Our robotics group studies how hands handle small objects and how they sense contact. We need a three-finger robotic research hand for the lab's arms, and we will build it ourselves.

1. Ten hands a year. Our workshop can mill, turn, bend and weld sheet, cut wood, print plastics and metal, and cast or mould rubber. Outside firms supply castings, gears, springs, moulded plastics, plating and circuit boards.
2. One finger acts as a thumb. It must meet either of the other two tip to tip, and also move out to the side.
3. It must pick cards and coins off a flat table, and hold soft fruit without marking it.
4. It must measure force and torque in every direction at each fingertip.
5. Each fingertip must hold 0.5 kg in any pose, for as long as an experiment lasts. It must survive 15 N from any side.
6. The joints that bend a finger must reach 800°/s unloaded. A finger that strikes something must give way, powered or not.
7. Our host commands each of those joints 1,000 times a second over CAN at 1 Mbit/s.
8. The hand must bear 11.3 kg laid on the upturned palm, or pulling along the wrist's axis.
9. It fits an ISO 9409-1-50-4-M6 flange: four M6 on a 50 mm circle, a 31.5 mm centring recess and a 6 mm dowel hole. It must come off the arm in five minutes with hand tools.
10. No more than 270 mm from flange to fingertip with the fingers straight, and no more than 1.5 kg.
11. The arm supplies 24 V, at times up to 28 V. Mean draw is 30 W; short peaks may be higher.
12. It works indoors, in dry air. A student must be able to replace worn gripping surfaces in ten minutes.

## Design

**1. What a fingertip asks of the drives**
Two 60 mm lengths, from knuckle to outer joint and on to the middle of the pad, give a useful curl. With the knuckle 108 mm above the flange and the tip 72 mm past the outer joint, the hand is 108 + 60 + 72 = 240 mm long. Holding 0.5 kg then asks 4.9 N × 0.12 m = 0.59 N m about the knuckle.

**2. Keeping the motors out of the fingers**
- A motor at the outer joint is simplest. A suitable one weighs 97 g and is 40 mm across. It would make the finger bulky and use 0.097 × 9.81 × 0.06 = 0.057 N m of the knuckle's torque on its own weight.
- Tendons are slim, but they only pull, and their friction hides contact forces.
- A five-bar linkage keeps both motors at the finger's base, and its rod pushes and pulls. I choose this.

The motor axes stand 40.4 mm apart, just over one case diameter. A 30 mm crank drives a 100.25 mm coupler to a 27 mm lever on the distal link. The crank motor sits 9.5 mm further out than the knuckle motor, so the coupler's rod passes the finger's sleeve with about 2.4 mm to spare.

**3. A gear ratio that still gives way**
Small servos with 353:1 gearing reach 276°/s, far too slow. A 40 mm motor of the kind above, without gears, would give about 1.27 / 8 = 0.16 N m, too weak. I buy quasi-direct-drive actuators with an 8:1 planetary stage: 0.43 N m rated, 1.27 N m peak, 1350°/s.

The worst holding pose is a straight finger with its knuckle bent to 60°. There the coupler's line passes about 4 mm from the knuckle axis, on the unhelpful side, and the knuckle drive needs about 0.64 N m for the load alone. That is half its peak but above its rating.

Each encoder repeats every 360 / 8 = 45° of output, so each drive homes on a stop on the finger mount.

**4. A hard edge on a soft finger**
Soft silicone alone cannot get under a card, and a hard tip marks fruit. So a Shore 10A pulp wraps the tip, 8.6 mm deep under the core's blade at the middle of the pad, and a rigid nail ends 0.4 mm short of its front. A six-axis sensor, 15 mm across, sits inside. The core's shell reaches back over the sensor with a 0.6 mm gap, so a touch at the rear of the pad is also measured.

**5. A thumb that reaches both fingers**
The fingers stand 74 mm apart, so one thumb hinge cannot face both tips. The thumb swings 0 to 90° and rolls ±60°. Speed matters less here, so compact geared servos do. The bracket grips the swing servo at both ends.

At its 4.1 N m stall, a servo would put 4.1 / 0.075 = 55 N on a pad 75 mm from its axis. I store a 0.84 A limit: 4.1 × 0.84 / 2.3 = 1.5 N m, or 20 N at 75 mm. Closer in, the controller lowers the current further.

**6. Nylon links under 20 N sideways**
- The distal link's neck is 8.8 × 6 mm: 20 × 55 / (8.8 × 6² / 6) = 21 MPa, against about 48 MPa for printed PA12. The proximal link's root is worse: 20 × 106 / (14.3 × 6² / 6) = 25 MPa.
- The outer joint's bearings are 11.6 mm apart: 20 × 60 / 11.6 = 103 N each, against 140 N static. At stall they would be overloaded.
- Each of the three passive pivots has two 4 × 8 × 3 bearings on a stainless pin.

**7. One stiff palm**
Both fingers and the swing servo hang on the palm frame. Nylon at the same thickness would bend some forty times as far as aluminium. The frame is one milled piece: a 4 mm plate with the servo's cradle behind it. With 111 N at the palm's far edge, the 32 mm of plate that are held at the wrist see about 111 × 92 / (32 × 4² / 6) = 120 MPa, under half the alloy's yield. A domed pad, silicone over PETG, covers the front.

**8. Getting the hand off the arm**
If the frame bolted straight to the arm, its cradle would cover a bolt. So a separate wrist plate stays on the flange. The hand drops into the corner of its L-shaped rail and takes three M4 screws, two just below the pad and one from the side. The 111 N palm load pries the front pair with about 111 × 92 / 3.6 / 2 = 1.4 kN each; an M4 button head of class 8.8 bears about 4 kN.

**9. Wires across moving joints**
Each sensor's flat lead crosses the outer joint in a free 60 mm bow on the outside of the bend, glued at both ends so that nothing slides. The leads of the thumb's two finger drives and its sensor form one tied harness with a 190 mm loop.

One CAN bus cannot serve six drives. Three drives need 3 × 2 frames × 1,000 × 111 to 135 bits = 0.67 to 0.81 Mbit/s, so there are two buses.

At full peak the hand draws 6 × 2.7 + 2.7 = 19 A. The distribution board has an inlet fuse, a fuse for each drive, and a 27 ohm brake resistor that switches on at 29.9 V, above the supply's 28 V.

**How it is made**
- Links, mounts, bracket, caps, sleeves, cores, nails and cable holder: PA12 powder print. Ten hands a year do not justify moulds for fifteen nylon shapes. Bearing seats and dowel holes are machined afterwards.
- Palm frame and wrist plate: milled 6061-T6, with inside corners rounded for the cutter.
- Pivot pins, joint pins and spacers: turned 303 stainless.
- Pulp: pressed silicone. Palm pad: silicone cast over its printed backing.
- Distribution board: four-layer FR4, made outside.
- Bought: six actuators, two servos, three sensors, eighteen pivot bearings, controller, CAN board, connectors and fasteners.

**Order of assembly**
1. Melt in the threaded inserts.
2. Join sensor and core to the distal link, and fit its lever pin. Set the link in the proximal fork, press in pin and bearings, lay the lead, and close the sleeve. Pull on the pulp and screw down the nail.
3. Fit actuators and caps to the index and middle mounts, then links, cranks and couplers. Lock the pivot screws with thread-locker.
4. Set both servos' current limits before fitting them. Screw the thumb mount to the roll servo's horn, then fill it like the other two. Put the bracket on the swing servo, and slide the roll servo into it.
5. Fit the controller, finger modules, thumb, distribution board, cable holder and pad to the frame.
6. Bolt the bare wrist plate to the arm, lower the hand onto it, and drive three screws. Home the drives and zero the sensors.

For service, two screws free a nail and its pulp.

**Check against the brief**
1. Ten a year: met by these processes; not costed.
2. Thumb: met on paper as modelled, open with the roll bearing, at 90° of swing with about 2° of roll for the index finger and 34° for the middle. At 0° of swing it stands out to the side.
3. Cards, coins and fruit: to be tested.
4. Force and torque at each tip: met, six axes.
5. Holding 0.5 kg: met for short grips, missed for long ones. In the worst poses about 0.3 kg can be held without a time limit. Larger motors would cure this but widen the palm. They must be fitted, rated for the finger's own weight on top of 0.64 N m at the knuckles and 4.9 × 0.06 × 29 / 16.5 = 0.52 N m at the cranks. The cranks' worst pose has the knuckle at 60° and the outer joint at 91°, where the coupler passes 29 mm from the crank's axis and 16.5 mm from the outer joint. The thumb's swing servo, rated 0.82 N m, must be stronger too: load and drives alone ask up to 4.9 × 0.151 + 0.194 × 9.81 × 0.059 = 0.85 N m. Surviving 15 N: missed at the thumb, to be tested on the fingers. The links bear it, but from the side it puts 15 × 0.12 = 1.8 N m on the knuckle drive's one output bearing, and on the thumb it overloads the roll servo's shaft. The sensor sees up to 15 × 0.029 = 0.44 N m; its makers' overload limit, and that bearing's, must be checked first. A straight fingertip may also move back about 12 mm, an estimate. If that spoils a pinch, the nylon links must become aluminium.
6. Speed: met with the present motors, open with the larger ones. The knuckle reaches 1350°/s, the outer joint about 940°/s at its slowest. Giving way: to be tested on the fingers. Without brakes they also go limp when power fails. Missed at the thumb's base without power: its 353:1 gears hardly turn back. A slip clutch between each thumb servo's horn and the part it turns must let go above 1.5 N m but below 2 N m, which at 75 mm would load the outer joint's bearings with 138 N each; after a slip the thumb's angle has to be found afresh. Closer in, 2 N m overloads those bearings, so the thumb needs larger ones.
7. Command rate: to be tested. With the sensors' traffic the busier bus is nearly full: beside three drives only 0.19 Mbit/s / 135 bits = 1,400 frames a second fit. The sensors' rate must be set to that, or they need a third bus.
8. 11.3 kg: met by the structure, about 120 MPa in the frame, or 111 / 3 = 37 N on each M4 when pulled along the axis. The fingers cannot grip that weight.
9. Flange: met, with four bolts on 50 mm, a 31.48 mm spigot and a 6 mm dowel hole. Removal: three screws and the arm's cable, to be timed.
10. Length 240 mm: met as modelled. Mass: not shown until the leads and the board's components are weighed. With the larger motors the mass is missed until weight is saved elsewhere; the length is open with them, the clutches and the roll bearing.
11. 24 V: met. Running at 28 V, the mean of 30 W and the brake's thresholds: to be tested. The supply must give about 460 W for seconds, which you have yet to confirm.
12. Dry indoor use: met; boards and drives are unsealed. Changing a pulp, or the palm pad on its five screws: to be timed.

One more weak spot: the roll servo carries the thumb on its horn alone. A second bearing would need a fork round the servo, where the bracket's cheeks hold it. So a hard pinch loads that shaft beyond its catalogue figure. A wide bearing round the horn, held by the bracket, must carry the thumb instead, which sets the thumb further out.

The model that follows still lacks the larger motors, swing servo and thumb joint bearings, the clutches and the roll bearing, and each holds up its release. With them in place, the 1.5 kg, the 270 mm, the 800°/s, the thumb's reach to each fingertip, the load its servos must hold and the current at full peak must be checked again. The pieces weigh 1,386 g without the leads and the board's components, so 114 g are left for all of them. At the present motors' torque per gram, the larger ones alone add about 3 × 97 × (0.64 / 0.43 − 1) + 3 × 97 × (0.52 / 0.43 − 1) = 203 g, so over 100 g must come off the rest of the hand. The swing servo's clutch needs more than the 2.5 mm now free above the bracket, so the hand grows longer.

design.py (build123d, millimetres) builds the pieces and their assembly, and ends with product, the parts list, where each made piece names the folder of its shop programs. Part 1 of 3:

FILE: design.py
"""PLATO hand: three five-bar fingers on six quasi-direct-drive actuators, the thumb on two servos."""
from collections import defaultdict
from math import acos, atan2, cos, degrees, hypot, pi, radians, sin, tan

from build123d import *


# Hand frame: origin on the knuckle axis between the fingers, z along the straight fingers, y to the back of the hand.
# A finger module has the same frame; its sizes along x hold for the index finger and are mirrored for the other two.

# ---- Five-bar linkage
PROXIMAL, CRANK, COUPLER, BASE = 60, 30, 100.25, 40.4
LEVER, LEVER_ANGLE = 27, 144
TIP_POINT = 60
KNUCKLE_RANGE, OUTER_RANGE = (-30, 60), (0, 125)
OUTER_STOP = OUTER_RANGE[1] + 2
CRANK_STOP, CRANK_STOP_R = 140, 16.5  # the crank's hard stop, 4 beyond its range and 6 short of the board, and the radius from which it bears
POSE = {"index": (8, 42), "middle": (40, 93), "thumb": (-26.5, 52)}  # knuckle, outer joint

# ---- Actuator: z along its axis from the back of its case
CASE_D, CASE_L, CASE_WALL, CASE_BACK = 40, 19, 1, 2.3
REAR_PILOT_D, REAR_PILOT_H, PILOT_D, PILOT_H, PILOT_ROOM = 36.8, 0.8, 26, 1.2, 0.2
FACE_HOLES, CAP_HOLES = (28.5, 16.5), 32.5
FLANGE_D, FLANGE_H, FLANGE_PILOT_D, FLANGE_PILOT_H, FLANGE_PCD = 24, 3.5, 10, 1.5, 19
DOWEL_ANGLE, DOWEL_HOLE = 120, 2.05
GEAR_MODULE, SUN_TEETH, PLANET_TEETH, RING_TEETH, GEAR_SHIFT = 0.4, 9, 27, 63, 0.4
RATIO = 1 + RING_TEETH / SUN_TEETH
PLANET_RADIUS = GEAR_MODULE * (SUN_TEETH + PLANET_TEETH) / 2
STATOR_SLOTS, STATOR_D, STATOR_BORE, STATOR_Z, GEAR_Z = 24, 30, 14, (4, 8), (11.4, 14.6)
ROTOR_BEARING, OUTPUT_BEARING, HUB_TOP = (3, 8, 2.5), (20, 25, 4), 8.3
CAP_H, CAP_WALL, CAP_SCREW_SEAT = 7, 1.5, 3.9
SOCKET_X, SOCKET_Z, PLUG_L = 13, -2.9, 7

# ---- Module, along x
KNUCKLE_X, STAGGER, PLATE = 11.5, 9.5, 3
LINK_T, CRANK_T, HUB_D = 6, 5, 28
FINGER_X = KNUCKLE_X + CASE_L + FLANGE_H + LINK_T / 2
MOUNT_Y, RAIL_Y, MOUNT_TOP, STEP_TOP, BEAM_Z = -22, -17.2, 2, -16.5, (-34, -11)
STEP_Y, CRANK_WEB_Y = -8, -6
SADDLE_TOP, GUSSET_END = -2, 8  # on the palm the beam runs on under the knuckle actuator; a gusset ties the knuckle plate to the step
MOUNT_SCREWS = [(34, -4), (18, -BASE / 2), (33, -53.3)]  # the first holds the knuckle plate down beside its axis
MOUNT_PEGS, PEG_D = [(26, -BASE / 2), (40, -BASE / 2 - 4)], 3

# ---- Links and pivots
ROOT_W, NECK_W, LEVER_W, EYE_D, ROD_SECTION, ROD_AT = 12.6, 8.8, (9.2, 7.8), 11.4, (7, 5.5), 5  # root and neck are as stout as printed nylon must be for PAD_SIDE_FORCE
ARM_W, FORK_W, FORK_GAP, FORK_FROM, FORK_FLOOR = 10.8, 14.6, 7.6, 33, 4.7  # under the sleeve the arm is as thick as its fork
JOINT_HUB_D, JOINT_HUB_L, JOINT_SEAT_D, JOINT_COLLAR = 10.4, 7, 6, (6.5, 0.5)
HAUNCH_L, HAUNCH_SECTION = 32, (7.8, 6.3)  # the rod thickens inward toward the long boss, where it is bent most
PIVOT_BEARING, BEARING_LAND = (4, 8, 3), 7  # MR84ZZ, 140 N static, two in each of the three pivots
PIN_D, PIN_PLAY, PIN_THREAD, PIN_FLANGE, COLLAR_D, COLLAR_T = 4, 0.01, 6.2, (7.4, 0.8), 5.2, 1.1
CRANK_STUB, LEVER_STUB = CRANK_T - 0.5, LINK_T - 0.5
WASHER_D, WASHER_T = 8, 0.8
CRANK_BOSS, BOSS_GAP, BOSS_RECESS = 8, 0.5, 1.5
END_ROOM = 0.2  # pins and lands end short by this much, so that the screws clamp the inner rings only
BOSS_REACH = STAGGER + CRANK_T - LINK_T
LEVER_BOSS, INNER_RECESS = CRANK_BOSS + BOSS_REACH, COLLAR_T - BOSS_GAP
CRANK_JOURNAL, LEVER_JOURNAL = CRANK_BOSS - INNER_RECESS, LEVER_BOSS - BOSS_RECESS - INNER_RECESS
JOINT_PLAY = 0.05  # between each shoulder of the joint pin and its bearing
SLEEVE_W, SLEEVE_T, SLEEVE_FROM, SLEEVE_TO, SLEEVE_DOME, SLEEVE_SLOT = 22, 18.5, 21.8, 67, 7, LINK_T + 1
SLEEVE_SCREWS, SLEEVE_SEAT = (25.5, 36.5), 7.2
ARM_PLAY, SEAM_NOTCH = 0.25, 1.5

# ---- The sensor's flat lead crosses the outer joint in a free bow on the outside of the bend, beside the lever
LEAD_T = 0.4  # 2.5 wide
CLEAT_X, CLEAT_W, CLEAT_STEM, CLEAT_GAP, CLEAT_T = (19.5, 22.5), SLEEVE_SLOT - 0.4, 1.2, 0.6, 1  # on the neck, in the pulp's mouth; the front sleeve's slot passes over it
LEAD_WAY, LEAD_BRIDGE, LEAD_ROOF, LEAD_BEND, LEAD_RAMP = (3.3, 6.9), (31, 43), 6.4, 6, 12  # in the back sleeve: across, flat of its roof, height, radii of roof and ramp
BOW_REACH = {"index": 18.9, "middle": 13.1, "thumb": 17.6}

# ---- Fingertip: x from the outer joint, y toward the nail
SENSOR_D, SENSOR_L, SENSOR_AT, SENSOR_PILOT, TIP_FLANGE = 15, 10.5, 31, 4, 2.5
SENSOR_HOLES = [(y, z) for y in (-2.7, 2.7) for z in (-4.7, 4.7)]
CORE_HOLES = [(5.4, 0), (-2.7, -4.7), (-2.7, 4.7)]
CORE_AT, FLANGE_FLAT = SENSOR_AT + SENSOR_L, -5.2
SHELL_BORE, SHELL_RADII, SHELL_EDGE, SHELL_INSET = SENSOR_D + 1.2, (9.4, 9.8), 4.5, 0.8  # the core's shell, under the rear of the pulp
PULP_GRIP = 0.1  # the pulp is stretched over the shell by this much a side
BLADE_W, BLADE_Y, BLADE_END = 7, (-0.6, 3.4), 66.5
NAIL_FROM, NAIL_TO, NAIL_W, NAIL_R, NAIL_T, NAIL_TOP, NAIL_SCREWS = 49, 71.5, 18, 14, 1.6, 8.4, (57.5, 63)
NAIL_BOSS_W, NAIL_SEAT, LEAD_SLOT = 5.6, 5.4, 36.5
# station, half width, palm side, widest line, nail side
PULP_ROWS = [(20, 11.2, -10.2, 0, 9), (27, 11.4, -10.4, 0, 9.1), (34, 11.5, -10.5, 0, 9.1), (41, 11.5, -10.6, 0, 9), (48, 11.5, -10.6, 0, 8.6), (54, 11.4, -10.3, 0.2, 8.1),
             (60, 11.2, -9.2, 0.6, 8), (65, 10.7, -7.1, 1.2, 7.9), (68.5, 9.6, -4.4, 1.9, 7.8), (70.7, 7.8, -1.4, 2.7, 7.4), (71.9, 4.6, 1.6, 3.8, 6.2)]
PULP_HEEL = 5  # the palm side of the pulp's mouth is cut back by this much

# ---- Servos (XM430 outline): z along the output axis from the front face, x toward the tail
SERVO_W, SERVO_NOSE, SERVO_TAIL, SERVO_D = 28.5, 11.25, 35.25, 34
HORN_D, HORN_H, HORN_PCD = 20.5, 2, 16
SERVO_SIDE_HOLES = [(x, z) for x in (8, 32) for z in (-11, -23)]
SERVO_TAIL_HOLES = [(y, z) for y in (-8, 8) for z in (-11, -23)]
SERVO_SOCKET, SERVO_PLUG_L, SERVO_SEAMS = (18, -28.5), 6, (-9, -25.5)
HORN_GRIP = 2.2  # under each M2x4, which then enters 1.8 of the 2 that the horn allows
STUD_L, STUD_HOLE = 5, 2.05
# Both servos run in current-based position mode. The current limit is stored in each before it is fitted, so that a blocked thumb gives way:
# the links and their bearings would not bear the stall torque. Where the pad is nearer than 75 to a servo's axis, the controller lowers that servo's goal current in step.
SERVO_STALL, SERVO_STALL_AMPS, SERVO_LIMIT_AMPS = 4.1, 2.3, 0.84
SERVO_LIMIT, PAD_SIDE_FORCE = round(SERVO_STALL * SERVO_LIMIT_AMPS / SERVO_STALL_AMPS, 1), 20  # 1.5 N m, and N sideways at the thumb's pad

# ---- Thumb base
SWING_AT, SWING = (35.5, -32.5, -64.5), 26.5
SWING_RANGE, ROLL_RANGE = (0, 90), (-60, 60)
EAR, EAR_R, WEB, CHEEK, CHEEK_END = 2.5, 10.5, (17.5, 20.5), 2.25, 49.5
FORK_PLAY, HORN_LIP = 0.3, 1.5  # in both forks of the bracket; the idler floats on its stub and takes it up
ROLL_DROP, ROLL_X, HORN_RECESS, FLOOR_T = 0.5, 30, 1, 3.5
ROLL_FACE, FLOOR_Y, CHEEK_Y, IDLER_FACE = WEB[1] + SERVO_D, MOUNT_Y - FLOOR_T, (SERVO_W + FORK_PLAY) / 2 + CHEEK, -SERVO_D - HORN_H - FORK_PLAY

# ---- Palm and wrist
CRADLE_PLAY, EDGE_BREAK = 0.15, 0.4
PALM_W, PALM_T, PALM_BOTTOM, PALM_CORNER = 86, 4, -104, 3
PALM_Y, NOTCH, NOTCH_R = MOUNT_Y - PALM_T, (SWING_AT[0] - SERVO_W / 2 - CRADLE_PLAY, -57.5), 4.5
CRADLE_X, CRADLE_Z, CRADLE_CORNER, SHELF_FRONT, WALL = (16, 53), (-100.3, -60.8), 2, -14.5, 3.25
CRADLE_FLOOR, SHELF_UNDER = SWING_AT[1] + SERVO_TAIL, SWING_AT[2] + CRADLE_PLAY
CRADLE_BACK = CRADLE_FLOOR + WALL
RELIEF_D, RELIEF_AT = 8, (NOTCH[0] + 2.7, SHELF_UNDER - 2.7)  # frees the cradle's inside corner
TAIL_SCREWS = [(SWING_AT[0] + y, SWING_AT[2] + z) for y, z in SERVO_TAIL_HOLES]
WRIST_Y, WRIST_D, WRIST_FLATS, WRIST_T = -12, 65, 53, 4
WRIST_PCD, WRIST_BOLT_HOLE, SPIGOT_D, SPIGOT_H, WRIST_DOWEL = 50, 6.6, 31.5, 3, 6  # ISO 9409-1-50-4-M6
WRIST_BOLTS = [(WRIST_PCD / 2 * cos(radians(a)), WRIST_PCD / 2 * sin(radians(a))) for a in (45, 135, 225, 315)]
SPIGOT_PLAY, WRIST_BOLT_L = 0.02, 10
HEAD_ROOM_D, HEAD_ROOM_DEPTH, HEAD_ROOMS = 12, 2, [(x, PALM_BOTTOM - 2.4) for x, y in WRIST_BOLTS if y < 0]
# The plate stays on the arm. The frame stands in the corner of its L-shaped rail, held by two screws under the pad and one from the side.
RAIL_H, RAIL_T, RAIL_END, RAIL_LEAD_IN, RAIL_CORNERS = 12, 7.3, 11.5, 0.8, (1, 4.5)
RAIL_FRONT = MOUNT_Y - WRIST_Y
RAIL_OUTLINE = [(-CRADLE_X[0], RAIL_FRONT), (-CRADLE_X[0], RAIL_FRONT + RAIL_T), (CRADLE_X[0] - RAIL_T, RAIL_FRONT + RAIL_T),
                (CRADLE_X[0] - RAIL_T, RAIL_END), (CRADLE_X[0], RAIL_END), (CRADLE_X[0], RAIL_FRONT)]
RAIL_SCREW_Z, RAIL_SCREWS_X, RAIL_THREAD = -96.4, (-12.5, 12.5), 9.5
SIDE_SCREW_Y = -5.5
KNUCKLE_HEIGHT = WRIST_BOLT_L - PALM_BOTTOM
PAD_W, PAD_TOP, PAD_BOTTOM, PAD_NOTCH, PAD_SKIN, PAD_EDGE, PAD_KEY, BACKING_T = 86, -1, -92, (19, -57), 3, 2.5, 1.4, 2.4
PAD_ROWS = [(1, 5.5), (-12, 11.5), (-26, 16.5), (-40, 19.5), (-54, 21), (-68, 21.5), (-81, 21), (-94, 19.5)]  # height, thickness
GATE_MARK, GATE_MARK_AT = (13, 0.3), (0, -25)  # the round mark of the mould's plug
PAD_SCREWS = [(-37.5, -7), (37.5, -7), (37.5, -49), (13, -86), (-37.5, -86)]

# ---- Boards: the controller lies on the frame between the crank actuators, the distribution board behind it with its sockets to the back
SHORT_POST, LONG_POST, STACK_H, POST_AF = 7, 35, 11, 3.5
POST_STUDS, POST_THREAD = {SHORT_POST: 3, STACK_H: 4, LONG_POST: 3}, 4.5
BOARD_SIZE, BOARD_T, BOARD_CORNER, BOARD_AT = (80, 44), 1.6, 2, (-1, MOUNT_Y + LONG_POST, -81)
BOARD_HOLES = [(u, v) for u in (-36.5, 36.5) for v in (-9, 14)]  # two on the cradle, two on the plate
BOARD_POSTS = [(BOARD_AT[0] - u, BOARD_AT[2] + v) for u, v in BOARD_HOLES]
DRIVE_SOCKETS = [(30 - 8 * k, 14) for k in range(6)]  # middle, index, thumb: crank, knuckle
SENSOR_SOCKETS = [(22.5, -18), (33.5, -18), (11.5, -18)]  # index, middle, thumb
SERVO_SOCKETS = [(-14, -18), (-1, -18)]  # swing, roll
CONTROLLER_SOCKET, HOST_SOCKET, POWER_SOCKET, POWER_PINS = (36, 2), (-29.5, -17.5), (-23.5, 16), (7.2, 4.5)
EH4_SOCKET, EH3_SOCKET, GH_SOCKET = (3.8, 12.5, 8.1), (10, 3.8, 8.1), (8.25, 4.25, 7.3)
PH5_SOCKET, XH5_SOCKET, XT60_SOCKET = (4.5, 11.9, 8), (14.9, 5.75, 9.8), (15.5, 8.1, 24)
CONTROLLER_SIZE, CAN_BOARD_SIZE, CONTROLLER_HOLES = (66, 25), (61.5, 25), (57, 20.5)  # Arduino MKR outline
CONTROLLER_AT, HEADER_H, HEADER_PIN = (0, MOUNT_Y + SHORT_POST, -54.5), 8.5, 0.64
CONTROLLER_POSTS = [(a * CONTROLLER_HOLES[1] / 2, CONTROLLER_AT[2] + b * CONTROLLER_HOLES[0] / 2) for a in (-1, 1) for b in (-1, 1)]

# ---- Clips for the thumb's harness and the arm's cable
HARNESS_D, CLIP_W, CLIP_WALL, CLIP_MOUTH, CLIP_FOOT, TIE_SLOT = 7.5, 11, 1.8, 6.4, 1.3, (1.6, 5)
HARNESS_BEND = 25  # no less than three diameters, in any pose
TIE_W, TIE_T, TIE_HEAD = 2.5, 1, (4.5, 4.5, 3)
THUMB_CLIP, THUMB_CLIP_TURN = (36, -17, NOTCH[1] - CLIP_FOOT - CLIP_WALL - HARNESS_D / 2), 30  # under the mount's foot, and turned toward the palm
HOLDER_X, HOLDER_Z, HOLDER_FOOT, HOLDER_END = (46.2, CRADLE_X[1]), (-87, -87 + CLIP_W), 3, 35
HOLDER_SCREWS = [(sum(HOLDER_X) / 2, z) for z in (-95, -68)]
HARNESS_CLIP = (HOLDER_X[0] - HARNESS_D / 2 - CLIP_WALL, 28, sum(HOLDER_Z) / 2)
ARM_CLIP = (sum(HOLDER_X) / 2, HOLDER_END + HARNESS_D / 2 + CLIP_WALL, sum(HOLDER_Z) / 2)

CLEARANCE = {2: 2.4, 2.5: 2.9, 3: 3.4, 4: 4.5}
PITCH = {2: 0.4, 2.5: 0.45, 3: 0.5, 4: 0.7, 6: 1}
INSERT_L = {2: 3, 2.5: 4}
SUNK_HEAD = 2.24  # ISO 10642 head, in diameters
PRINT_PLAY, PRESS = 0.35, 0.06  # at a printed pilot; a press fit in nylon

CUT, KEEP = Mode.SUBTRACT, Mode.INTERSECT
UP = (Align.CENTER, Align.CENTER, Align.MIN)


# ================================================================ features
def block(x, y, z, mode=Mode.ADD):
    """A box between two limits on each axis."""
    with Locations((min(x), min(y), min(z))):
        Box(abs(x[1] - x[0]), abs(y[1] - y[0]), abs(z[1] - z[0]), align=Align.MIN, mode=mode)


def barrel(d, start, end, mode=Mode.ADD):
    """A cylinder along the local z, at each of the current locations."""
    with Locations((0, 0, min(start, end))):
        Cylinder(d / 2, abs(end - start), align=UP, mode=mode)


def lead_in(d, size=0.3):
    """Chamfers the mouth of a hole that runs down from the current locations."""
    with Locations((0, 0, -size)):
        Cone(d / 2, d / 2 + size, size, align=UP, mode=CUT)


def seat(d, depth):
    barrel(d, -depth, 0, CUT)
    lead_in(d)


def spigot(bore, length, nose=0.4):
    """A printed peg with its lead-in, to slide into a bore."""
    r = (bore - PRINT_PLAY) / 2
    barrel(2 * r, 0, length - nose)
    with Locations((0, 0, length - nose)):
        Cone(r, r - nose, nose, align=UP)


def cable_clip():
    """A saddle round the local z that the harness snaps into from +x. A tie passes through its foot, toward -x, and between its jaws, where it bears on the harness itself."""
    outside, across, tie = HARNESS_D + 2 * CLIP_WALL, (-CLIP_W / 2, CLIP_W / 2), (-TIE_SLOT[1] / 2, TIE_SLOT[1] / 2)
    barrel(outside, *across)
    block((-outside / 2 - CLIP_FOOT, 0), (-3.5, 3.5), across)
    barrel(HARNESS_D, *across, CUT)
    block((0, outside), (-CLIP_MOUTH / 2, CLIP_MOUTH / 2), across, CUT)
    block((-outside / 2 - TIE_SLOT[0], outside / 2), (-HARNESS_D, HARNESS_D), tie, CUT)
    block((-outside / 2, -HARNESS_D / 2), (-HARNESS_D / 2, HARNESS_D / 2), tie)


def sunk_hole(m, depth, below=0.0):
    """For a countersunk head that lies flush, or so far below the face."""
    if below:
        barrel(SUNK_HEAD * m + 0.2, -below, 0, CUT)
    with Locations((0, 0, -below)):
        CounterSinkHole(CLEARANCE[m] / 2, SUNK_HEAD * m / 2, depth - below, 90)


def insert_hole(m, depth):
    """Seat of a heat-set insert, with room for the screw's tip beyond it."""
    barrel(m + 1, -INSERT_L[m], 0, CUT)
    barrel(m + 0.4, -depth, 0, CUT)


def facing(origin, z_dir, x_dir=None):
    return Plane(origin, x_dir=x_dir, z_dir=z_dir).location


def polar(r, angle):
    return r * cos(radians(angle)), r * sin(radians(angle))


def corners(size):
    return [(a * size[0] / 2, b * size[1] / 2) for a in (-1, 1) for b in (-1, 1)]


def turned(profile):
    """A half section (radius, z), to be revolved about z."""
    with BuildSketch(Plane.XZ) as half:
        Polygon(*profile, align=None)
    return half.sketch


def gear_outline(teeth, shift, tip, root, backlash):
    """Involute teeth, the first on +x; tip and root in modules from the shifted pitch circle."""
    pitch_r, pressure = GEAR_MODULE * teeth / 2, radians(20)
    low, high = pitch_r + GEAR_MODULE * (shift - root), pitch_r + GEAR_MODULE * (shift + tip)
    involute = lambda a: tan(a) - a
    half = lambda r: (pi / 2 + 2 * shift * tan(pressure) - backlash / GEAR_MODULE) / teeth + involute(pressure) - involute(acos(min(1, pitch_r * cos(pressure) / r)))
    flank = [(r, degrees(half(r))) for r in (low, (low + high) / 2, high)]
    tooth = [(r, -a) for r, a in flank] + flank[::-1]
    return [polar(r, a + 360 * k / teeth) for k in range(teeth) for r, a in tooth]


# ================================================================ standard parts
def drive_socket(across, top, depth):
    with BuildSketch(Plane.XY.offset(top)) as socket:
        RegularPolygon(across / 2, 6, major_radius=False)
    extrude(socket.sketch, -depth, mode=CUT)


def shank(m, length):
    return [(0, -length), (0.38 * m, -length), (m / 2, 0.12 * m - length)]


def make_cap_screw(m, length):
    """ISO 4762"""
    head = {2: 3.8, 2.5: 4.5}[m]
    with BuildPart() as screw:
        revolve(turned([*shank(m, length), (m / 2, 0), (head / 2, 0), (head / 2, 0.9 * m), (0.46 * head, m), (0, m)]), Axis.Z)
        drive_socket(0.75 * m, m, 0.55 * m)
    return screw.part


def make_sunk_screw(m, length):
    """ISO 10642"""
    with BuildPart() as screw:
        revolve(turned([*shank(m, length), (m / 2, m * (1 - SUNK_HEAD) / 2), (SUNK_HEAD * m / 2, 0), (0, 0)]), Axis.Z)
        drive_socket(0.65 * m, 0, 0.45 * m)
    return screw.part


def make_round_screw(m, length):
    """ISO 7045 in M2, ISO 7380 above"""
    head, high, rim = {2: (4, 1.6, 0.7), 2.5: (4.7, 1.4, 0.2), 4: (7.6, 2.2, 0.3), 6: (10.5, 3.3, 0.5)}[m]
    with BuildPart() as screw:
        with BuildSketch(Plane.XZ):
            with BuildLine():
                Polyline((0.22 * head, high), (0, high), *shank(m, length), (m / 2, 0), (head / 2, 0), (head / 2, rim))
                RadiusArc((head / 2, rim), (0.22 * head, high), -0.55 * head)
            make_face()
        revolve(axis=Axis.Z)
        drive_socket(0.6 * m, high, 0.6 * high)
    return screw.part


def make_set_screw(m, length):
    """ISO 4026"""
    with BuildPart() as screw:
        revolve(turned([*shank(m, length), (m / 2, 0), (0, 0)]), Axis.Z)
        drive_socket(0.45 * m, 0, 0.6 * m)
    return screw.part


def make_standoff(length):
    """Hexagonal, with an M2 stud below z = 0 and an M2 thread in its top."""
    with BuildPart() as post:
        with BuildSketch():
            RegularPolygon(POST_AF / 2, 6, major_radius=False)
        extrude(amount=length)
        revolve(turned([*shank(2, POST_STUDS[length]), (1, 0), (0, 0)]), Axis.Z)
        barrel(2, length - POST_THREAD, length, CUT)
    return post.part


def make_ring(bore, outside, start, end):
    """Inserts, washers and spacers."""
    with BuildPart() as ring:
        barrel(outside, start, end)
        barrel(bore, start, end, CUT)
    return ring.part


def make_insert(m):
    return make_ring(m, m + 1, -INSERT_L[m], 0)


def ball_track(bearing):
    """Radius of the inner ring's shoulder, and the balls' radius."""
    bore, outside, _ = bearing
    return (bore + 0.3 * (outside - bore)) / 2, 0.13 * (outside - bore)


def make_inner_ring(bearing):
    bore, _, width = bearing
    shoulder, ball = ball_track(bearing)
    with BuildPart() as ring:
        barrel(2 * shoulder, 0, width)
        barrel(bore, 0, width, CUT)
        with Locations((0, 0, width / 2)):
            Torus(shoulder + 0.45 * ball, ball + 0.02, mode=CUT)
    return ring.part


def make_outer_ring(bearing):
    """With the balls and shields."""
    bore, outside, width = bearing
    shoulder, ball = ball_track(bearing)
    inside, rim = shoulder + 0.05, (outside - 0.25 * (outside - bore)) / 2
    with BuildPart() as ring:
        revolve(turned([(inside, 0.2), (rim, 0.2), (rim, 0), (outside / 2, 0), (outside / 2, width), (rim, width), (rim, width - 0.2), (inside, width - 0.2)]), Axis.Z)
        with Locations((0, 0, width / 2)):
            Torus(shoulder + 0.45 * ball, ball)
    return ring.part


def make_dowel(d, length):
    """ISO 2338"""
    with BuildPart() as dowel:
        barrel(d, 0, length)
        chamfer(dowel.edges().filter_by(GeomType.CIRCLE), d / 10)
    return dowel.part


def make_cable_tie():
    """As drawn tight round a clip's saddle and the harness, and cut off at its head."""
    r = HARNESS_D / 2
    with BuildPart() as tie:
        with BuildSketch() as bundle:
            Circle(r)
            Rectangle(r + CLIP_WALL, 2 * r, align=(Align.MAX, Align.CENTER))
            inside = bundle.sketch
            offset(amount=TIE_T)
            add(inside, mode=CUT)
        extrude(amount=TIE_W / 2, both=True)
        block((-TIE_HEAD[0], 0), (r + TIE_T / 2, r + TIE_T + TIE_HEAD[2]), (-TIE_HEAD[1] / 2, TIE_HEAD[1] / 2))
    return tie.part


# ================================================================ bought actuator; its lead leaves toward +x
def make_actuator_case():
    r, bearing_r = CASE_D / 2, ROTOR_BEARING[1] / 2
    with BuildPart() as case:
        revolve(turned([(3.4, -REAR_PILOT_H), (REAR_PILOT_D / 2, -REAR_PILOT_H), (REAR_PILOT_D / 2, 0), (r, 0), (r, CASE_L), (r - CASE_WALL, CASE_L), (r - CASE_WALL, CASE_BACK),
                        (STATOR_BORE / 2, CASE_BACK), (STATOR_BORE / 2, HUB_TOP), (bearing_r, HUB_TOP), (bearing_r, CASE_BACK), (3.4, CASE_BACK)]), Axis.Z)
        with Locations((0, CAP_HOLES / 2), (0, -CAP_HOLES / 2)):
            barrel(2, -REAR_PILOT_H, CASE_BACK, CUT)
        block((-r, 2 - r), (-7, 7), (0, 2), CUT)  # slot for the phase wires
        with Locations(*[facing((*polar(r, a), 15.5), (*polar(1, a), 0)) for a in (60, 180, 300)]):
            barrel(3.4, -0.5, 0, CUT)  # rivets of the ring gear
    return case.part


def make_stator_core():
    with BuildPart() as core:
        with BuildSketch(Plane.XY.offset(STATOR_Z[0])):
            Circle(STATOR_D / 2)
            Circle(STATOR_D / 2 - 0.7, mode=CUT)
            with PolarLocations(STATOR_D / 2, STATOR_SLOTS, 180 / STATOR_SLOTS):
                Rectangle(2, 0.7, mode=CUT)
            with PolarLocations(12, STATOR_SLOTS):
                Rectangle(5.4, 1.1)
            Circle(9.7)
            Circle(STATOR_BORE / 2, mode=CUT)
        extrude(amount=STATOR_Z[1] - STATOR_Z[0])
    return core.part


def make_stator_winding():
    with BuildPart() as winding:
        with Locations((0, 0, sum(STATOR_Z) / 2)), PolarLocations(12, STATOR_SLOTS):
            Box(4, 2.3, STATOR_Z[1] - STATOR_Z[0] + 2)
            Box(4, 1.1, STATOR_Z[1] - STATOR_Z[0], mode=CUT)
        with BuildSketch(Plane.XY.offset(STATOR_Z[0] - 1)):  # links between the coils
            Circle(10.6)
            Circle(9.4, mode=CUT)
        extrude(amount=0.5)
    return winding.part


def make_rotor():
    """Magnet cup, shaft, sun pinion and encoder magnet."""
    shaft, gap_r = ROTOR_BEARING[0] / 2, STATOR_D / 2 + 0.3
    with BuildPart() as rotor:
        revolve(turned([(0, -0.4), (2.2, -0.4), (2.2, CASE_BACK), (shaft, CASE_BACK), (shaft, HUB_TOP), (2.2, HUB_TOP), (2.2, 9.5), (gap_r, 9.5), (gap_r, 3.7), (18.5, 3.7),
                        (18.5, 10.5), (2.6, 10.5), (2.6, GEAR_Z[0] - 0.3), (0, GEAR_Z[0] - 0.3)]), Axis.Z)
        with BuildSketch(Plane.XY.offset(GEAR_Z[0] - 0.3)):
            Polygon(*gear_outline(SUN_TEETH, GEAR_SHIFT, 0.85, 1.25, 0.03), align=None)
        extrude(amount=GEAR_Z[1] - GEAR_Z[0] + 0.3)
    return rotor.part


def make_ring_gear():
    bearing_from = CASE_L - OUTPUT_BEARING[2]
    with BuildPart() as ring:
        barrel(CASE_D - 2 * CASE_WALL, GEAR_Z[0] - 0.4, CASE_L)
        barrel(PILOT_D, CASE_L, CASE_L + PILOT_H)
        with BuildSketch():
            Polygon(*gear_outline(RING_TEETH, -GEAR_SHIFT, 1.25, 0.75, -0.04), align=None)
        extrude(amount=bearing_from, mode=CUT)
        barrel(OUTPUT_BEARING[1], bearing_from, CASE_L, CUT)
        barrel(FLANGE_D + 0.4, CASE_L, CASE_L + PILOT_H, CUT)
        with Locations(*corners(FACE_HOLES)):
            barrel(2.5, CASE_L - 6, CASE_L, CUT)
    return ring.part


def make_planet():
    with BuildPart() as planet:
        with BuildSketch(Plane.XY.offset(GEAR_Z[0])):
            Polygon(*gear_outline(PLANET_TEETH, -GEAR_SHIFT, 1, 1.25, 0.03), align=None)
            Circle(1.52, mode=CUT)
        extrude(amount=GEAR_Z[1] - GEAR_Z[0])
    return planet.part


def make_output_flange():
    """The planet carrier."""
    face = CASE_L + FLANGE_H
    with BuildPart() as flange:
        barrel(OUTPUT_BEARING[0], GEAR_Z[1] + 0.1, CASE_L)
        barrel(FLANGE_D, CASE_L, face)
        barrel(FLANGE_PILOT_D, face, face + FLANGE_PILOT_H)
        barrel(7, GEAR_Z[1], face + FLANGE_PILOT_H, CUT)
        with PolarLocations(PLANET_RADIUS, 3):
            barrel(3, GEAR_Z[0] - 0.1, GEAR_Z[1] + 0.1)
            barrel(4.4, GEAR_Z[0] - 0.5, GEAR_Z[0] - 0.1)
        with PolarLocations(FLANGE_PCD / 2, 3, 60):
            barrel(3, CASE_L, face, CUT)
        with Locations(polar(FLANGE_PCD / 2, DOWEL_ANGLE)):
            barrel(2, face - 3, face, CUT)
    return flange.part


def make_driver_board():
    """Encoder chip toward the rotor; controller, bridge and socket toward the cap."""
    with BuildPart() as board:
        with BuildSketch(Plane.XY.offset(-2.8)):
            Circle(17.5)
            Rectangle(35, 25.6, mode=KEEP)
        extrude(amount=1)
        with Locations(*corners((18, 19))):
            barrel(3, -1.8, -REAR_PILOT_H)
        block((-2, 2), (-2, 2), (-1.8, -1))
        block((-4, 3), (-3.5, 3.5), (-3.8, -2.8))
        with Locations((-11, -6), (-11, 0), (-11, 6), (0, 8.5), (0, -8.5)):
            block((-2.5, 2.5), (-2, 2), (-3.9, -2.8))
        block((SOCKET_X - 2, SOCKET_X + 4.5), (-5.2, 5.2), (SOCKET_Z - 2, SOCKET_Z + 2))
        block((SOCKET_X, SOCKET_X + 5), (-4.4, 4.4), (SOCKET_Z - 1.5, SOCKET_Z + 1.5), CUT)
    return board.part


def make_plug(width, thick, length):
    """A crimp housing; it goes in along -z, a little tight across its width."""
    with BuildPart() as plug:
        Box(width + PRESS, thick, length, align=UP)
        chamfer(plug.edges().group_by(Axis.Z)[0], 0.3)
    return plug.part


def make_header(width, thick, high):
    with BuildPart() as header:
        Box(width, thick, 0.7 * high, align=UP)
        Box(width - 1.2, thick - 1.2, high, align=UP)
    return header.part


# ================================================================ bought servo, sensor and controller
def make_servo_case():
    half = SERVO_W / 2
    with BuildPart() as case:
        block((-SERVO_NOSE, SERVO_TAIL), (-half, half), (-SERVO_D, 0))
        chamfer(case.edges().filter_by(Axis.Z), 2)
        outline = case.faces().sort_by(Axis.Z)[-1]
        for z in SERVO_SEAMS:  # between the front, middle and back of the case
            with BuildSketch(Plane.XY.offset(z)):
                add(outline)
                add(offset(outline, -0.3, mode=Mode.PRIVATE), mode=CUT)
            extrude(amount=0.15, both=True, mode=CUT)
        barrel(HORN_D + 0.4, -1, 0, CUT)
        barrel(8.06, -7, 0, CUT)
        barrel(HORN_D + 0.4, -SERVO_D, 1 - SERVO_D, CUT)
        barrel(8.06, -SERVO_D, 4 - SERVO_D, CUT)
        with Locations(((SERVO_TAIL - SERVO_NOSE) / 2, 0)), Locations(*corners((40, 22))):  # case bolts
            barrel(3.6, -1, 0, CUT)
        for side in (-1, 1):
            with Locations(*[facing((x, side * half, z), (0, side, 0)) for x, z in SERVO_SIDE_HOLES]):
                barrel(2.5, -4, 0, CUT)
            block((SERVO_SOCKET[0] - 4.8, SERVO_SOCKET[0] + 4.8), (side * half, side * (half - 8)), (SERVO_SOCKET[1] - 1.9, SERVO_SOCKET[1] + 1.9), CUT)
        with Locations(*[facing((SERVO_TAIL, y, z), (1, 0, 0)) for y, z in SERVO_TAIL_HOLES]):
            barrel(2.5, -4, 0, CUT)
        with Locations(*[facing((-SERVO_NOSE, y, z), (-1, 0, 0)) for y, z in SERVO_TAIL_HOLES[::2]]):
            barrel(2.5, -3, 0, CUT)
    return case.part


def make_servo_horn(shaft):
    """Horn or idler, on its shaft."""
    with BuildPart() as horn:
        barrel(HORN_D, -0.9, HORN_H)
        barrel(8, -shaft, 0)
        barrel(5.5, HORN_H - 1, HORN_H, CUT)
        with PolarLocations(HORN_PCD / 2, 8):
            barrel(2, -0.9, HORN_H, CUT)
    return horn.part


def make_tip_sensor():
    with BuildPart() as sensor:
        with Locations(facing((SENSOR_AT, 0, 0), (1, 0, 0), (0, 1, 0))):
            barrel(SENSOR_D, 0, SENSOR_L)
            barrel(SENSOR_PILOT, 0, 1, CUT)
            barrel(SENSOR_PILOT, SENSOR_L - 1, SENSOR_L, CUT)
            with Locations(*SENSOR_HOLES):
                barrel(2, 0, 4.3, CUT)
            with Locations(*CORE_HOLES):
                barrel(2, SENSOR_L - 4.3, SENSOR_L, CUT)
    return sensor.part


def make_mkr_board(size, pins):
    """Controller or CAN board: two rows of sockets on top, and on the CAN board their pins below. Each row is one strip"""
    with BuildPart() as board:
        with BuildSketch():
            RectangleRounded(*size, 2)
            with Locations(*corners(CONTROLLER_HOLES)):
                Circle(1.15, mode=CUT)
        extrude(amount=BOARD_T)
        with Locations((-4, 10.2), (-4, -10.2)):
            block((-18, 18), (-1.25, 1.25), (BOARD_T, BOARD_T + HEADER_H))
            block((-17, 17), (-HEADER_PIN / 2, HEADER_PIN / 2), (BOARD_T + 2, BOARD_T + HEADER_H), CUT)
            if pins:
                block((-18, 18), (-1.25, 1.25), (HEADER_H - STACK_H, 0))
                block((-17, 17), (-(HEADER_PIN + PRESS) / 2, (HEADER_PIN + PRESS) / 2), (2.5 - STACK_H, HEADER_H - STACK_H))
        block((-3.5, 3.5), (-3.5, 3.5), (BOARD_T, BOARD_T + 1.4))
        block((-18, -8), (-3, 3), (BOARD_T, BOARD_T + 2))
        block((size[0] / 2 - 12, size[0] / 2 - 5), (-5, 5), (BOARD_T, BOARD_T + 5))  # terminal, with its plug
    return board.part


# ================================================================ finger module
def make_cap(side):
    """Driver cap; its square corner lies toward the palm and the wrist."""
    r = CASE_D / 2
    with BuildPart() as cap:
        with BuildSketch() as outline:
            Circle(r)
            with Locations((-r / 2, -side * r / 2)):
                Rectangle(r, r)
            fillet(outline.vertices().sort_by_distance((-r, -side * r, 0))[0], 1.5)
        extrude(amount=-CAP_H)
        fillet(cap.edges().group_by(Axis.Z)[0], 1)
        seat(REAR_PILOT_D + PRINT_PLAY, CAP_H - CAP_WALL)
        with Locations((0, CAP_HOLES / 2), (0, -CAP_HOLES / 2)):
            barrel(6, CAP_WALL - CAP_H, -REAR_PILOT_H)
            barrel(CLEARANCE[2], -CAP_H, 0, CUT)
            barrel(4.1, -CAP_H, -CAP_SCREW_SEAT, CUT)
        block((r - 4, r), (-5.6, 5.6), (SOCKET_Z - 2.2, 0), CUT)  # plug window
    return cap.part


def make_right_cap():
    return make_cap(1)


def make_left_cap():
    return make_cap(-1)


def crank_outline():
    with BuildSketch() as outline:
        Circle(HUB_D / 2)
        Polygon((0, -7.5), (CRANK, -4.2), (CRANK, 4.2), (0, 7.5), align=None)
        with Locations((CRANK, 0)):
            Circle(EYE_D / 2)
        fillet([v for v in outline.vertices() if 5 < v.X < HUB_D / 2], 12)
        fillet([v for v in outline.vertices() if CRANK - 6 < v.X < CRANK], 4)
    return outline.sketch


def make_mount(side, on_horn):
    """Stepped plate for both actuators, with the knuckle's homing stop and the crank's guards and hard stop; it stands on the palm or on a servo horn."""
    r, room = CASE_D / 2, CASE_D / 2 + 0.4
    first, second = KNUCKLE_X + CASE_L, KNUCKLE_X + CASE_L + STAGGER
    beam, stop_h = KNUCKLE_X + STAGGER - CAP_H, CRANK_T + FLANGE_H - PLATE - 0.5
    beam_top = BEAM_Z[1] if on_horn else SADDLE_TOP
    with BuildPart() as mount:
        with BuildSketch(Plane.XY.offset(STEP_TOP)):  # gusset behind the step, within the knuckle plate's rim
            Polygon((first + PLATE, STEP_Y), (second, STEP_Y), (second, CRANK_WEB_Y), (first + PLATE, GUSSET_END), align=None)
        extrude(amount=-r)
        with BuildSketch(Plane.YZ.offset(first)):
            Circle(r)
        extrude(amount=STAGGER, mode=KEEP)
        with BuildSketch(Plane.YZ.offset(beam)):  # beam between the actuators
            Polygon((MOUNT_Y, BEAM_Z[0]), (-9, BEAM_Z[0]), (-9, beam_top), (MOUNT_Y, beam_top), align=None)
            with Locations((0, 0), (0, -BASE)):
                Circle(room, mode=CUT)
        extrude(amount=first - beam)
        with BuildSketch(Plane.YZ.offset(first)):  # step and lower foot
            Polygon((MOUNT_Y, NOTCH[1]), (-13, NOTCH[1]), (-13, -BASE), (STEP_Y, -BASE), (STEP_Y, STEP_TOP), (MOUNT_Y, STEP_TOP), align=None)
            with Locations((0, -BASE)):
                Circle(room, mode=CUT)
        extrude(amount=STAGGER)
        with BuildSketch(Plane.YZ.offset(first)):  # knuckle plate
            Circle(r)
            Polygon((MOUNT_Y, -r), (STEP_Y, -r), polar(r, 150), (MOUNT_Y, MOUNT_TOP), align=None)
        extrude(amount=PLATE)
        with BuildSketch(Plane.YZ.offset(second)):  # crank plate
            with Locations((0, -BASE)):
                Circle(r)
            Polygon((MOUNT_Y, NOTCH[1]), (CRANK_WEB_Y, NOTCH[1]), (CRANK_WEB_Y, STEP_TOP), (MOUNT_Y, STEP_TOP), align=None)
        extrude(amount=PLATE)
        with BuildSketch(Plane.YZ.offset(first - 1.5)):  # wall of the lower insert
            Polygon((MOUNT_Y, NOTCH[1]), (-13, NOTCH[1]), (-13, -49), (MOUNT_Y, -49), align=None)
            with Locations((0, -BASE)):
                Circle(room, mode=CUT)
        extrude(amount=1.5)
        block((first, first + 7.5), (MOUNT_Y, RAIL_Y), (STEP_TOP, MOUNT_TOP))
        block((first + PLATE, first + PLATE + stop_h), (15.5, 19.5), (-4, 4))  # homing stop, beyond the knuckle's range
        with BuildSketch(Plane.YZ.offset(second + PLATE)):  # guards beside the crank's hub
            Polygon((-11.5, NOTCH[1]), (CRANK_WEB_Y, NOTCH[1]), (CRANK_WEB_Y, STEP_TOP - 2), (-11.5, STEP_TOP - 2), align=None)
            with Locations((0, -BASE)):
                Circle(HUB_D / 2 + 0.7, mode=CUT)
                Rectangle(CASE_D, 2 * 11.3, mode=CUT)
        extrude(amount=stop_h)
        flank = crank_outline()
        with BuildSketch(Plane.YZ.offset(second + PLATE)), Locations((0, -BASE)):  # the lower guard runs on under the hub, and ends as the stop for the crank's flank
            Circle(r)
            Circle(CRANK_STOP_R, mode=CUT)
            Polygon((0, 0), polar(CASE_D, -115), polar(CASE_D, 90 - CRANK_STOP), align=None, mode=KEEP)
            add(flank, rotation=90 - CRANK_STOP, mode=CUT)
        extrude(amount=stop_h)
        for x, z in ((first, 0), (second, -BASE)):
            with Locations(facing((x, 0, z), (-1, 0, 0))):
                seat(PILOT_D + PRINT_PLAY, PILOT_H + PILOT_ROOM)
                barrel(FLANGE_D + 2 * PRINT_PLAY, -PLATE, 0, CUT)  # beyond the pilot the plate closes in on the flange, which widens the web beside each screw
            with Locations(*[facing((x + PLATE, y, z + v), (1, 0, 0)) for y, v in corners(FACE_HOLES)]):
                sunk_hole(2.5, PLATE)
        if on_horn:
            with BuildSketch(Plane.XZ.offset(-MOUNT_Y)):
                Polygon((6, MOUNT_TOP), (6, -r), (beam, -r), (beam, NOTCH[1]), (second + PLATE, NOTCH[1]), (second + PLATE, -8), (first + 7.5, MOUNT_TOP), align=None)
            extrude(amount=FLOOR_T)
            block((first, second), (MOUNT_Y, RAIL_Y), (STEP_TOP, BEAM_Z[1]))  # wall round the head of the outer horn screw
            with Locations(facing((ROLL_X, FLOOR_Y, -BASE / 2), (0, -1, 0), (1, 0, 0))):
                seat(HORN_D + PRINT_PLAY, HORN_RECESS)
                with Locations((0, 0, -HORN_RECESS)), PolarLocations(HORN_PCD / 2, 4):  # reamed for four studs, which carry the servo's torque
                    seat(STUD_HOLE, STUD_L - 1)
                with PolarLocations(HORN_PCD / 2, 4, 45), Locations(facing((0, 0, -18), (0, 0, -1))):
                    sunk_hole(2, 18, 18 - HORN_RECESS - HORN_GRIP)
            with Locations(facing(THUMB_CLIP, (*polar(1, -THUMB_CLIP_TURN), 0), (0, 0, -1))):
                cable_clip()
        else:
            with Locations(*[facing((x, MOUNT_Y, z), (0, -1, 0)) for x, z in MOUNT_SCREWS]):
                insert_hole(2.5, 5.5)
            with Locations(*[facing((x, MOUNT_Y, z), (0, -1, 0)) for x, z in MOUNT_PEGS]):
                spigot(PEG_D, 2)
        if side < 0:
            mirror(about=Plane.YZ, mode=Mode.REPLACE)
    return mount.part


def make_index_mount():
    return make_mount(1, False)


def make_middle_mount():
    return make_mount(-1, False)


def make_thumb_mount():
    return make_mount(-1, True)


def hub_holes(thick):
    """Pilot seat, dowel hole and three countersinks for an output flange under the hub."""
    with Locations(facing((0, 0, -thick / 2), (0, 0, -1))):
        seat(FLANGE_PILOT_D + PRINT_PLAY, FLANGE_PILOT_H + 0.3)
    with Locations((0, 0, thick / 2)):
        seat(FLANGE_PILOT_D, 1.2)
        with PolarLocations(FLANGE_PCD / 2, 3, 60):
            sunk_hole(3, thick, thick - CRANK_T)
        with Locations(polar(FLANGE_PCD / 2, DOWEL_ANGLE)):
            barrel(DOWEL_HOLE, -thick, 0, CUT)


def make_arm(grow, inner_from):
    """The proximal link's arm, with room round it. It thickens from the hub's rim on the outer side, and from inner_from toward the actuator."""
    half, root, end = FORK_W / 2 + grow, LINK_T / 2 + grow, PROXIMAL + ARM_W / 2 + grow
    side = [(HUB_D / 2, ROOT_W / 2 + grow), (SLEEVE_FROM + grow, ROOT_W / 2 + grow), (SLEEVE_FROM + 2 + grow, ARM_W / 2), (PROXIMAL + grow, ARM_W / 2)]
    fork = [(FORK_FROM, half), (end - 0.9, half), (end + 0.2, half - 1.1)]
    with BuildPart() as arm:
        with BuildSketch():
            Polygon(*[(x, -y) for x, y in side], *side[::-1], align=None)
            with Locations((PROXIMAL + grow, 0)):
                Circle(ARM_W / 2)
        extrude(amount=FORK_W, both=True)
        with BuildSketch(Plane.XZ):
            Polygon((0, root), (0, -root), (inner_from, -root), *[(x, -z) for x, z in fork], *fork[::-1], (HUB_D / 2, root), align=None)
        extrude(amount=ROOT_W, both=True, mode=KEEP)
    return arm.part


def make_proximal_link():
    apex, slope = PROXIMAL - FORK_FLOOR / sin(radians(LEVER_ANGLE)), tan(radians(LEVER_ANGLE))
    with BuildPart() as link:
        with BuildSketch() as outline:
            Circle(HUB_D / 2)
            Rectangle(SLEEVE_FROM, ROOT_W, align=(Align.MIN, Align.CENTER))
            fillet([v for v in outline.vertices() if 5 < v.X < HUB_D / 2], 12)
        extrude(amount=LINK_T / 2, both=True)
        add(make_arm(0, CASE_D / 2 + 0.8))
        with BuildSketch():  # slot: its roof-shaped floor clears the lever and the neck
            Polygon((apex + ARM_W / slope, -ARM_W), (SLEEVE_TO, -ARM_W), (SLEEVE_TO, ARM_W), (apex + ARM_W / slope, ARM_W), (apex, 0), align=None)
        extrude(amount=FORK_GAP / 2, both=True, mode=CUT)
        with Locations(*[facing((PROXIMAL, 0, s * FORK_W / 2), (0, 0, s)) for s in (-1, 1)]):
            seat(PIVOT_BEARING[1] - PRESS, PIVOT_BEARING[2])
            barrel(BEARING_LAND, -FORK_W / 2, 0, CUT)
        with Locations(*[facing((x, 0, 0), (0, 1, 0)) for x in SLEEVE_SCREWS]):
            barrel(CLEARANCE[2], -ARM_W, ARM_W, CUT)
        hub_holes(LINK_T)
    return link.part


def make_crank():
    with BuildPart() as crank:
        extrude(crank_outline(), CRANK_T / 2, both=True)
        chamfer(crank.edges().group_by(Axis.Z)[-1], 0.4)
        hub_holes(CRANK_T)
        with Locations((CRANK, 0, CRANK_T / 2)):
            seat(PIN_D, CRANK_T)
    return crank.part

def make_coupler():
    """From the crank's pin at the origin to the lever's, with the inner face of the short boss at z = 0."""
    _, outside, width = PIVOT_BEARING
    with BuildPart() as coupler:
        barrel(EYE_D, 0, CRANK_BOSS)
        with Locations((COUPLER, 0)):
            barrel(EYE_D, -BOSS_REACH, CRANK_BOSS)
        fillet(coupler.edges().filter_by(GeomType.CIRCLE), 0.6)
        with BuildSketch(Plane.YZ):
            with Locations((0, ROD_AT)):
                SlotOverall(*ROD_SECTION)
        extrude(amount=COUPLER - HAUNCH_L)
        for x, (wide, thick) in ((COUPLER - HAUNCH_L, ROD_SECTION), (COUPLER, HAUNCH_SECTION)):
            with BuildSketch(Plane.YZ.offset(x)), Locations((0, ROD_AT + (ROD_SECTION[1] - thick) / 2)):
                SlotOverall(wide, thick)
        loft(ruled=True)
        for x, inner, recess in ((0, 0, 0), (COUPLER, -BOSS_REACH, BOSS_RECESS)):
            with Locations((x, 0, CRANK_BOSS)):
                seat(outside - PRESS, width + recess + END_ROOM)
                barrel(outside - 1.2, -LEVER_BOSS, 0, CUT)
            with Locations(facing((x, 0, inner), (0, 0, -1))):
                seat(outside - PRESS, width + INNER_RECESS)
    return coupler.part


def make_distal_link():
    """Lever, hub, neck, cleat and sensor flange."""
    flange_from, wing = SENSOR_AT - TIP_FLANGE, NECK_W / 2 + CLEAT_GAP
    with BuildPart() as link:
        with BuildSketch() as outline:
            Circle(JOINT_HUB_D / 2)
            Rectangle(flange_from, NECK_W, align=(Align.MIN, Align.CENTER))
            Polygon((0, -LEVER_W[0] / 2), (LEVER, -LEVER_W[1] / 2), (LEVER, LEVER_W[1] / 2), (0, LEVER_W[0] / 2), rotation=LEVER_ANGLE, align=None)
            with Locations(polar(LEVER, LEVER_ANGLE)):
                Circle(EYE_D / 2)
            fillet([v for v in outline.vertices() if hypot(v.X, v.Y) < LEVER - 2], 6)
        extrude(amount=LINK_T / 2, both=True)
        fillet([e for e in link.edges() if abs(e.center().Z) > LINK_T / 2 - 0.01 and e.center().X < flange_from - 1], 0.6)
        barrel(JOINT_HUB_D - 1.4, -JOINT_HUB_L / 2, JOINT_HUB_L / 2)
        with BuildSketch():  # gussets
            Polygon((flange_from - 6, 0.1 - NECK_W / 2), (flange_from, FLANGE_FLAT), (flange_from, 6.5), (flange_from - 6, NECK_W / 2 - 0.1), align=None)
        extrude(amount=LINK_T / 2 - 1.1, both=True)
        with Locations(facing((SENSOR_AT, 0, 0), (1, 0, 0), (0, 1, 0))):
            barrel(SENSOR_D, -TIP_FLANGE, 0)
            barrel(SENSOR_PILOT - PRINT_PLAY, 0, 0.7)
            with Locations(*SENSOR_HOLES):
                barrel(CLEARANCE[2], -TIP_FLANGE, 0, CUT)
                barrel(4.1, -TIP_FLANGE - 9, -TIP_FLANGE, CUT)
        block((flange_from, SENSOR_AT), (-SENSOR_D, FLANGE_FLAT), (-SENSOR_D, SENSOR_D), CUT)  # room for the core's shell to give
        block(CLEAT_X, (0, wing), (-CLEAT_STEM / 2, CLEAT_STEM / 2))  # the lead slips in sideways under the wing on the actuator's side
        block(CLEAT_X, (wing, wing + CLEAT_T), (-CLEAT_W / 2, CLEAT_W / 2))
        fillet([e for e in link.edges().filter_by(Axis.Z) if e.center().X < CLEAT_X[0] + 0.01 and abs(e.center().Y - wing) < 0.01], CLEAT_T / 2)
        for d, spot, length in ((JOINT_SEAT_D, (0, 0), JOINT_HUB_L), (PIN_D, polar(LEVER, LEVER_ANGLE), LINK_T)):
            with Locations(*[facing((*spot, s * length / 2), (0, 0, s)) for s in (-1, 1)]):
                seat(d, length / 2)
    return link.part


def joint_pin_profile():
    """Outside of the outer joint's pin, from its leading end: journal, shoulder, seat in the hub, collar, shoulder, journal."""
    r, seat_r, (collar, collar_t) = (PIN_D - PIN_PLAY) / 2, (JOINT_SEAT_D + PRESS) / 2, JOINT_COLLAR
    end, shoulder, hub = FORK_W / 2 - END_ROOM, FORK_W / 2 - PIVOT_BEARING[2] - JOINT_PLAY, JOINT_HUB_L / 2
    journal = [(r - 0.3, end), (r, end - 0.3), (r, shoulder), (COLLAR_D / 2, shoulder)]
    return [*[(radius, -z) for radius, z in journal], (COLLAR_D / 2, -hub - 0.2), (seat_r, 0.3 - hub), (seat_r, hub), (collar / 2, hub), (collar / 2, hub + collar_t),
            (COLLAR_D / 2, hub + collar_t), *journal[::-1]]


def make_joint_pin():
    profile = joint_pin_profile()
    with BuildPart() as pin:
        revolve(turned([(0, profile[0][1]), *profile, (0, profile[-1][1])]), Axis.Z)
    return pin.part


def pin_end(journal):
    return COLLAR_T + journal - END_ROOM


def pin_profile(journal, stub):
    """Outside of a pivot pin: stub, flange, collar, journal. The flange bears on the link at z = 0."""
    stub_r, r, end, (flange, flange_t) = PIN_D / 2 - 2 * PIN_PLAY, (PIN_D - PIN_PLAY) / 2, pin_end(journal), PIN_FLANGE
    return [(stub_r - 0.3, -stub), (stub_r, 0.3 - stub), (stub_r, 0), (flange / 2, 0), (flange / 2, flange_t), (COLLAR_D / 2, flange_t), (COLLAR_D / 2, COLLAR_T),
            (r, COLLAR_T), (r, end - 0.3), (r - 0.3, end)]


def make_pivot_pin(journal, stub):
    end = pin_end(journal)
    with BuildPart() as pin:
        revolve(turned([(0, -stub), *pin_profile(journal, stub), (0, end)]), Axis.Z)
        barrel(2.5 - PITCH[2.5], -stub, end, CUT)
        barrel(2.5, -stub, PIN_THREAD - stub, CUT)
        barrel(2.5, end - PIN_THREAD, end, CUT)
    return pin.part


def make_crank_pin():
    return make_pivot_pin(CRANK_JOURNAL, CRANK_STUB)


def make_lever_pin():
    return make_pivot_pin(LEVER_JOURNAL, LEVER_STUB)


SPACERS = {which: (PIN_D + 0.1, COLLAR_D, journal - 2 * PIVOT_BEARING[2]) for which, journal in (("crank", CRANK_JOURNAL), ("lever", LEVER_JOURNAL))}  # bore, outside, length


def make_spacer(which):
    bore, outside, length = SPACERS[which]
    return make_ring(bore, outside, 0, length)


def make_crank_spacer():
    return make_spacer("crank")


def make_lever_spacer():
    return make_spacer("lever")


def stop_face(y):
    """Where the neck's palm face crosses the height y of the sleeve, with the outer joint at its stop."""
    return PROXIMAL - NECK_W / 2 / sin(radians(OUTER_STOP)) - y / tan(radians(OUTER_STOP)), y


def make_sleeve(side):
    """Half of the cover on the proximal link: side 1 is the back, -1 the palm side."""
    with BuildPart() as sleeve:
        with BuildSketch(Plane.YZ.offset(SLEEVE_FROM)):
            SlotOverall(SLEEVE_W, SLEEVE_T, 90)
        extrude(amount=SLEEVE_TO - SLEEVE_FROM)
        fillet(sleeve.edges().group_by(Axis.X)[-1], SLEEVE_DOME)
        fillet(sleeve.edges().group_by(Axis.X)[0], 0.6)
        block((0, SLEEVE_TO), (side * 0.1, side * SLEEVE_T), (-SLEEVE_W, SLEEVE_W), KEEP)
        add(make_arm(ARM_PLAY, HUB_D / 2), mode=CUT)
        with Locations(facing((PROXIMAL, 0, 0), (0, 0, 1))):  # notch in the seam, over each end of the joint's pin
            barrel(SEAM_NOTCH, -SLEEVE_W, SLEEVE_W, CUT)
        if side > 0:
            with BuildSketch(Plane.XZ), Locations((PROXIMAL - 20.5, 0)):  # slot for the lever
                RectangleRounded(PROXIMAL, SLEEVE_SLOT, 1.5, align=(Align.MIN, Align.CENTER))
            extrude(amount=SLEEVE_T, both=True, mode=CUT)
            with BuildSketch(*[Plane.XY.offset(way * sum(LEAD_WAY) / 2) for way in (-1, 1)]):  # the lead's way, for either hand: under a bridge with round ends, and up a ramp onto the dome
                Rectangle(PROXIMAL, SLEEVE_T, align=Align.MIN)
                with Locations((sum(LEAD_BRIDGE) / 2, LEAD_ROOF)):
                    RectangleRounded(LEAD_BRIDGE[1] - LEAD_BRIDGE[0] + 2 * LEAD_BEND, SLEEVE_T, LEAD_BEND, align=(Align.CENTER, Align.MIN), mode=CUT)
                with Locations((PROXIMAL, SLEEVE_T / 2 - LEAD_RAMP)):
                    Circle(LEAD_RAMP, mode=CUT)
            extrude(amount=(LEAD_WAY[1] - LEAD_WAY[0]) / 2, both=True, mode=CUT)
        else:
            with BuildSketch() as slot:  # slot for the neck: its sloping end is the joint's stop
                lip = stop_face(-ARM_W / 2 - ARM_PLAY)
                Polygon((FORK_FROM, 0), (FORK_FROM, lip[1]), lip, stop_face(-SLEEVE_T), (SLEEVE_TO, -SLEEVE_T), (SLEEVE_TO, 0), align=None)
                fillet(slot.vertices().sort_by_distance((*lip, 0))[0], 0.6)
            extrude(amount=SLEEVE_SLOT / 2, both=True, mode=CUT)
        with Locations(*[facing((x, side * SLEEVE_T / 2, 0), (0, side, 0)) for x in SLEEVE_SCREWS]):
            barrel(CLEARANCE[2], -SLEEVE_T / 2, 0, CUT)
            if side > 0:
                barrel(4.1, SLEEVE_SEAT - SLEEVE_T / 2, 0, CUT)
            else:
                barrel(3, -INSERT_L[2] - 0.4, 0, CUT)
    return sleeve.part


def make_back_sleeve():
    return make_sleeve(1)


def make_front_sleeve():
    return make_sleeve(-1)


def blade_plan():
    with BuildSketch(Plane.XZ.offset(-BLADE_Y[1])) as plan:
        with Locations((BLADE_END - BLADE_W / 2, 0)):
            Circle(BLADE_W / 2)
            Rectangle(BLADE_END - BLADE_W / 2 - CORE_AT - 1, BLADE_W, align=(Align.MAX, Align.CENTER))
    return plan.sketch


def shell_section(x, less=0.0):
    """The outside of the core's shell; it is open toward the nail, where the lead lies."""
    with BuildSketch(Plane.YZ.offset(x)) as section:
        Ellipse(*[r - less for r in SHELL_RADII])
        with Locations((SHELL_EDGE, 0)):
            Rectangle(SLEEVE_W, SLEEVE_W, align=(Align.MIN, Align.CENTER), mode=CUT)
    return section.sketch


def heel_outline(inset):
    mouth, low = PULP_ROWS[0][0] + inset, PULP_ROWS[0][2]
    with BuildSketch() as heel:
        Polygon((mouth - 1, 0), (mouth - 1, 2 * low), (mouth + 2 * PULP_HEEL + 1, 2 * low), align=None)
    return heel.sketch


def make_tip_core():
    """Blade, flange, and a shell that reaches back over the sensor without touching it: the whole pad and both its sides bear on the sensor's free end."""
    start = PULP_ROWS[0][0] + SHELL_INSET
    with BuildPart() as core:
        extrude(shell_section(start), CORE_AT + TIP_FLANGE - start, dir=(1, 0, 0))
        with Locations(facing((0, 0, 0), (1, 0, 0))):
            barrel(SHELL_BORE, 0, CORE_AT, CUT)
        extrude(heel_outline(SHELL_INSET), SLEEVE_W, both=True, mode=CUT)
        extrude(blade_plan(), BLADE_Y[1] - BLADE_Y[0])
        with Locations(facing((CORE_AT, 0, 0), (1, 0, 0), (0, 1, 0))):
            barrel(SENSOR_D, 0, TIP_FLANGE)
            barrel(SENSOR_PILOT - PRINT_PLAY, -0.7, 0)
            with Locations(*CORE_HOLES):
                barrel(CLEARANCE[2], 0, TIP_FLANGE, CUT)
        with Locations(*[facing((x, BLADE_Y[1], 0), (0, 1, 0)) for x in NAIL_SCREWS]):
            insert_hole(2, BLADE_Y[1] - BLADE_Y[0])
    return core.part
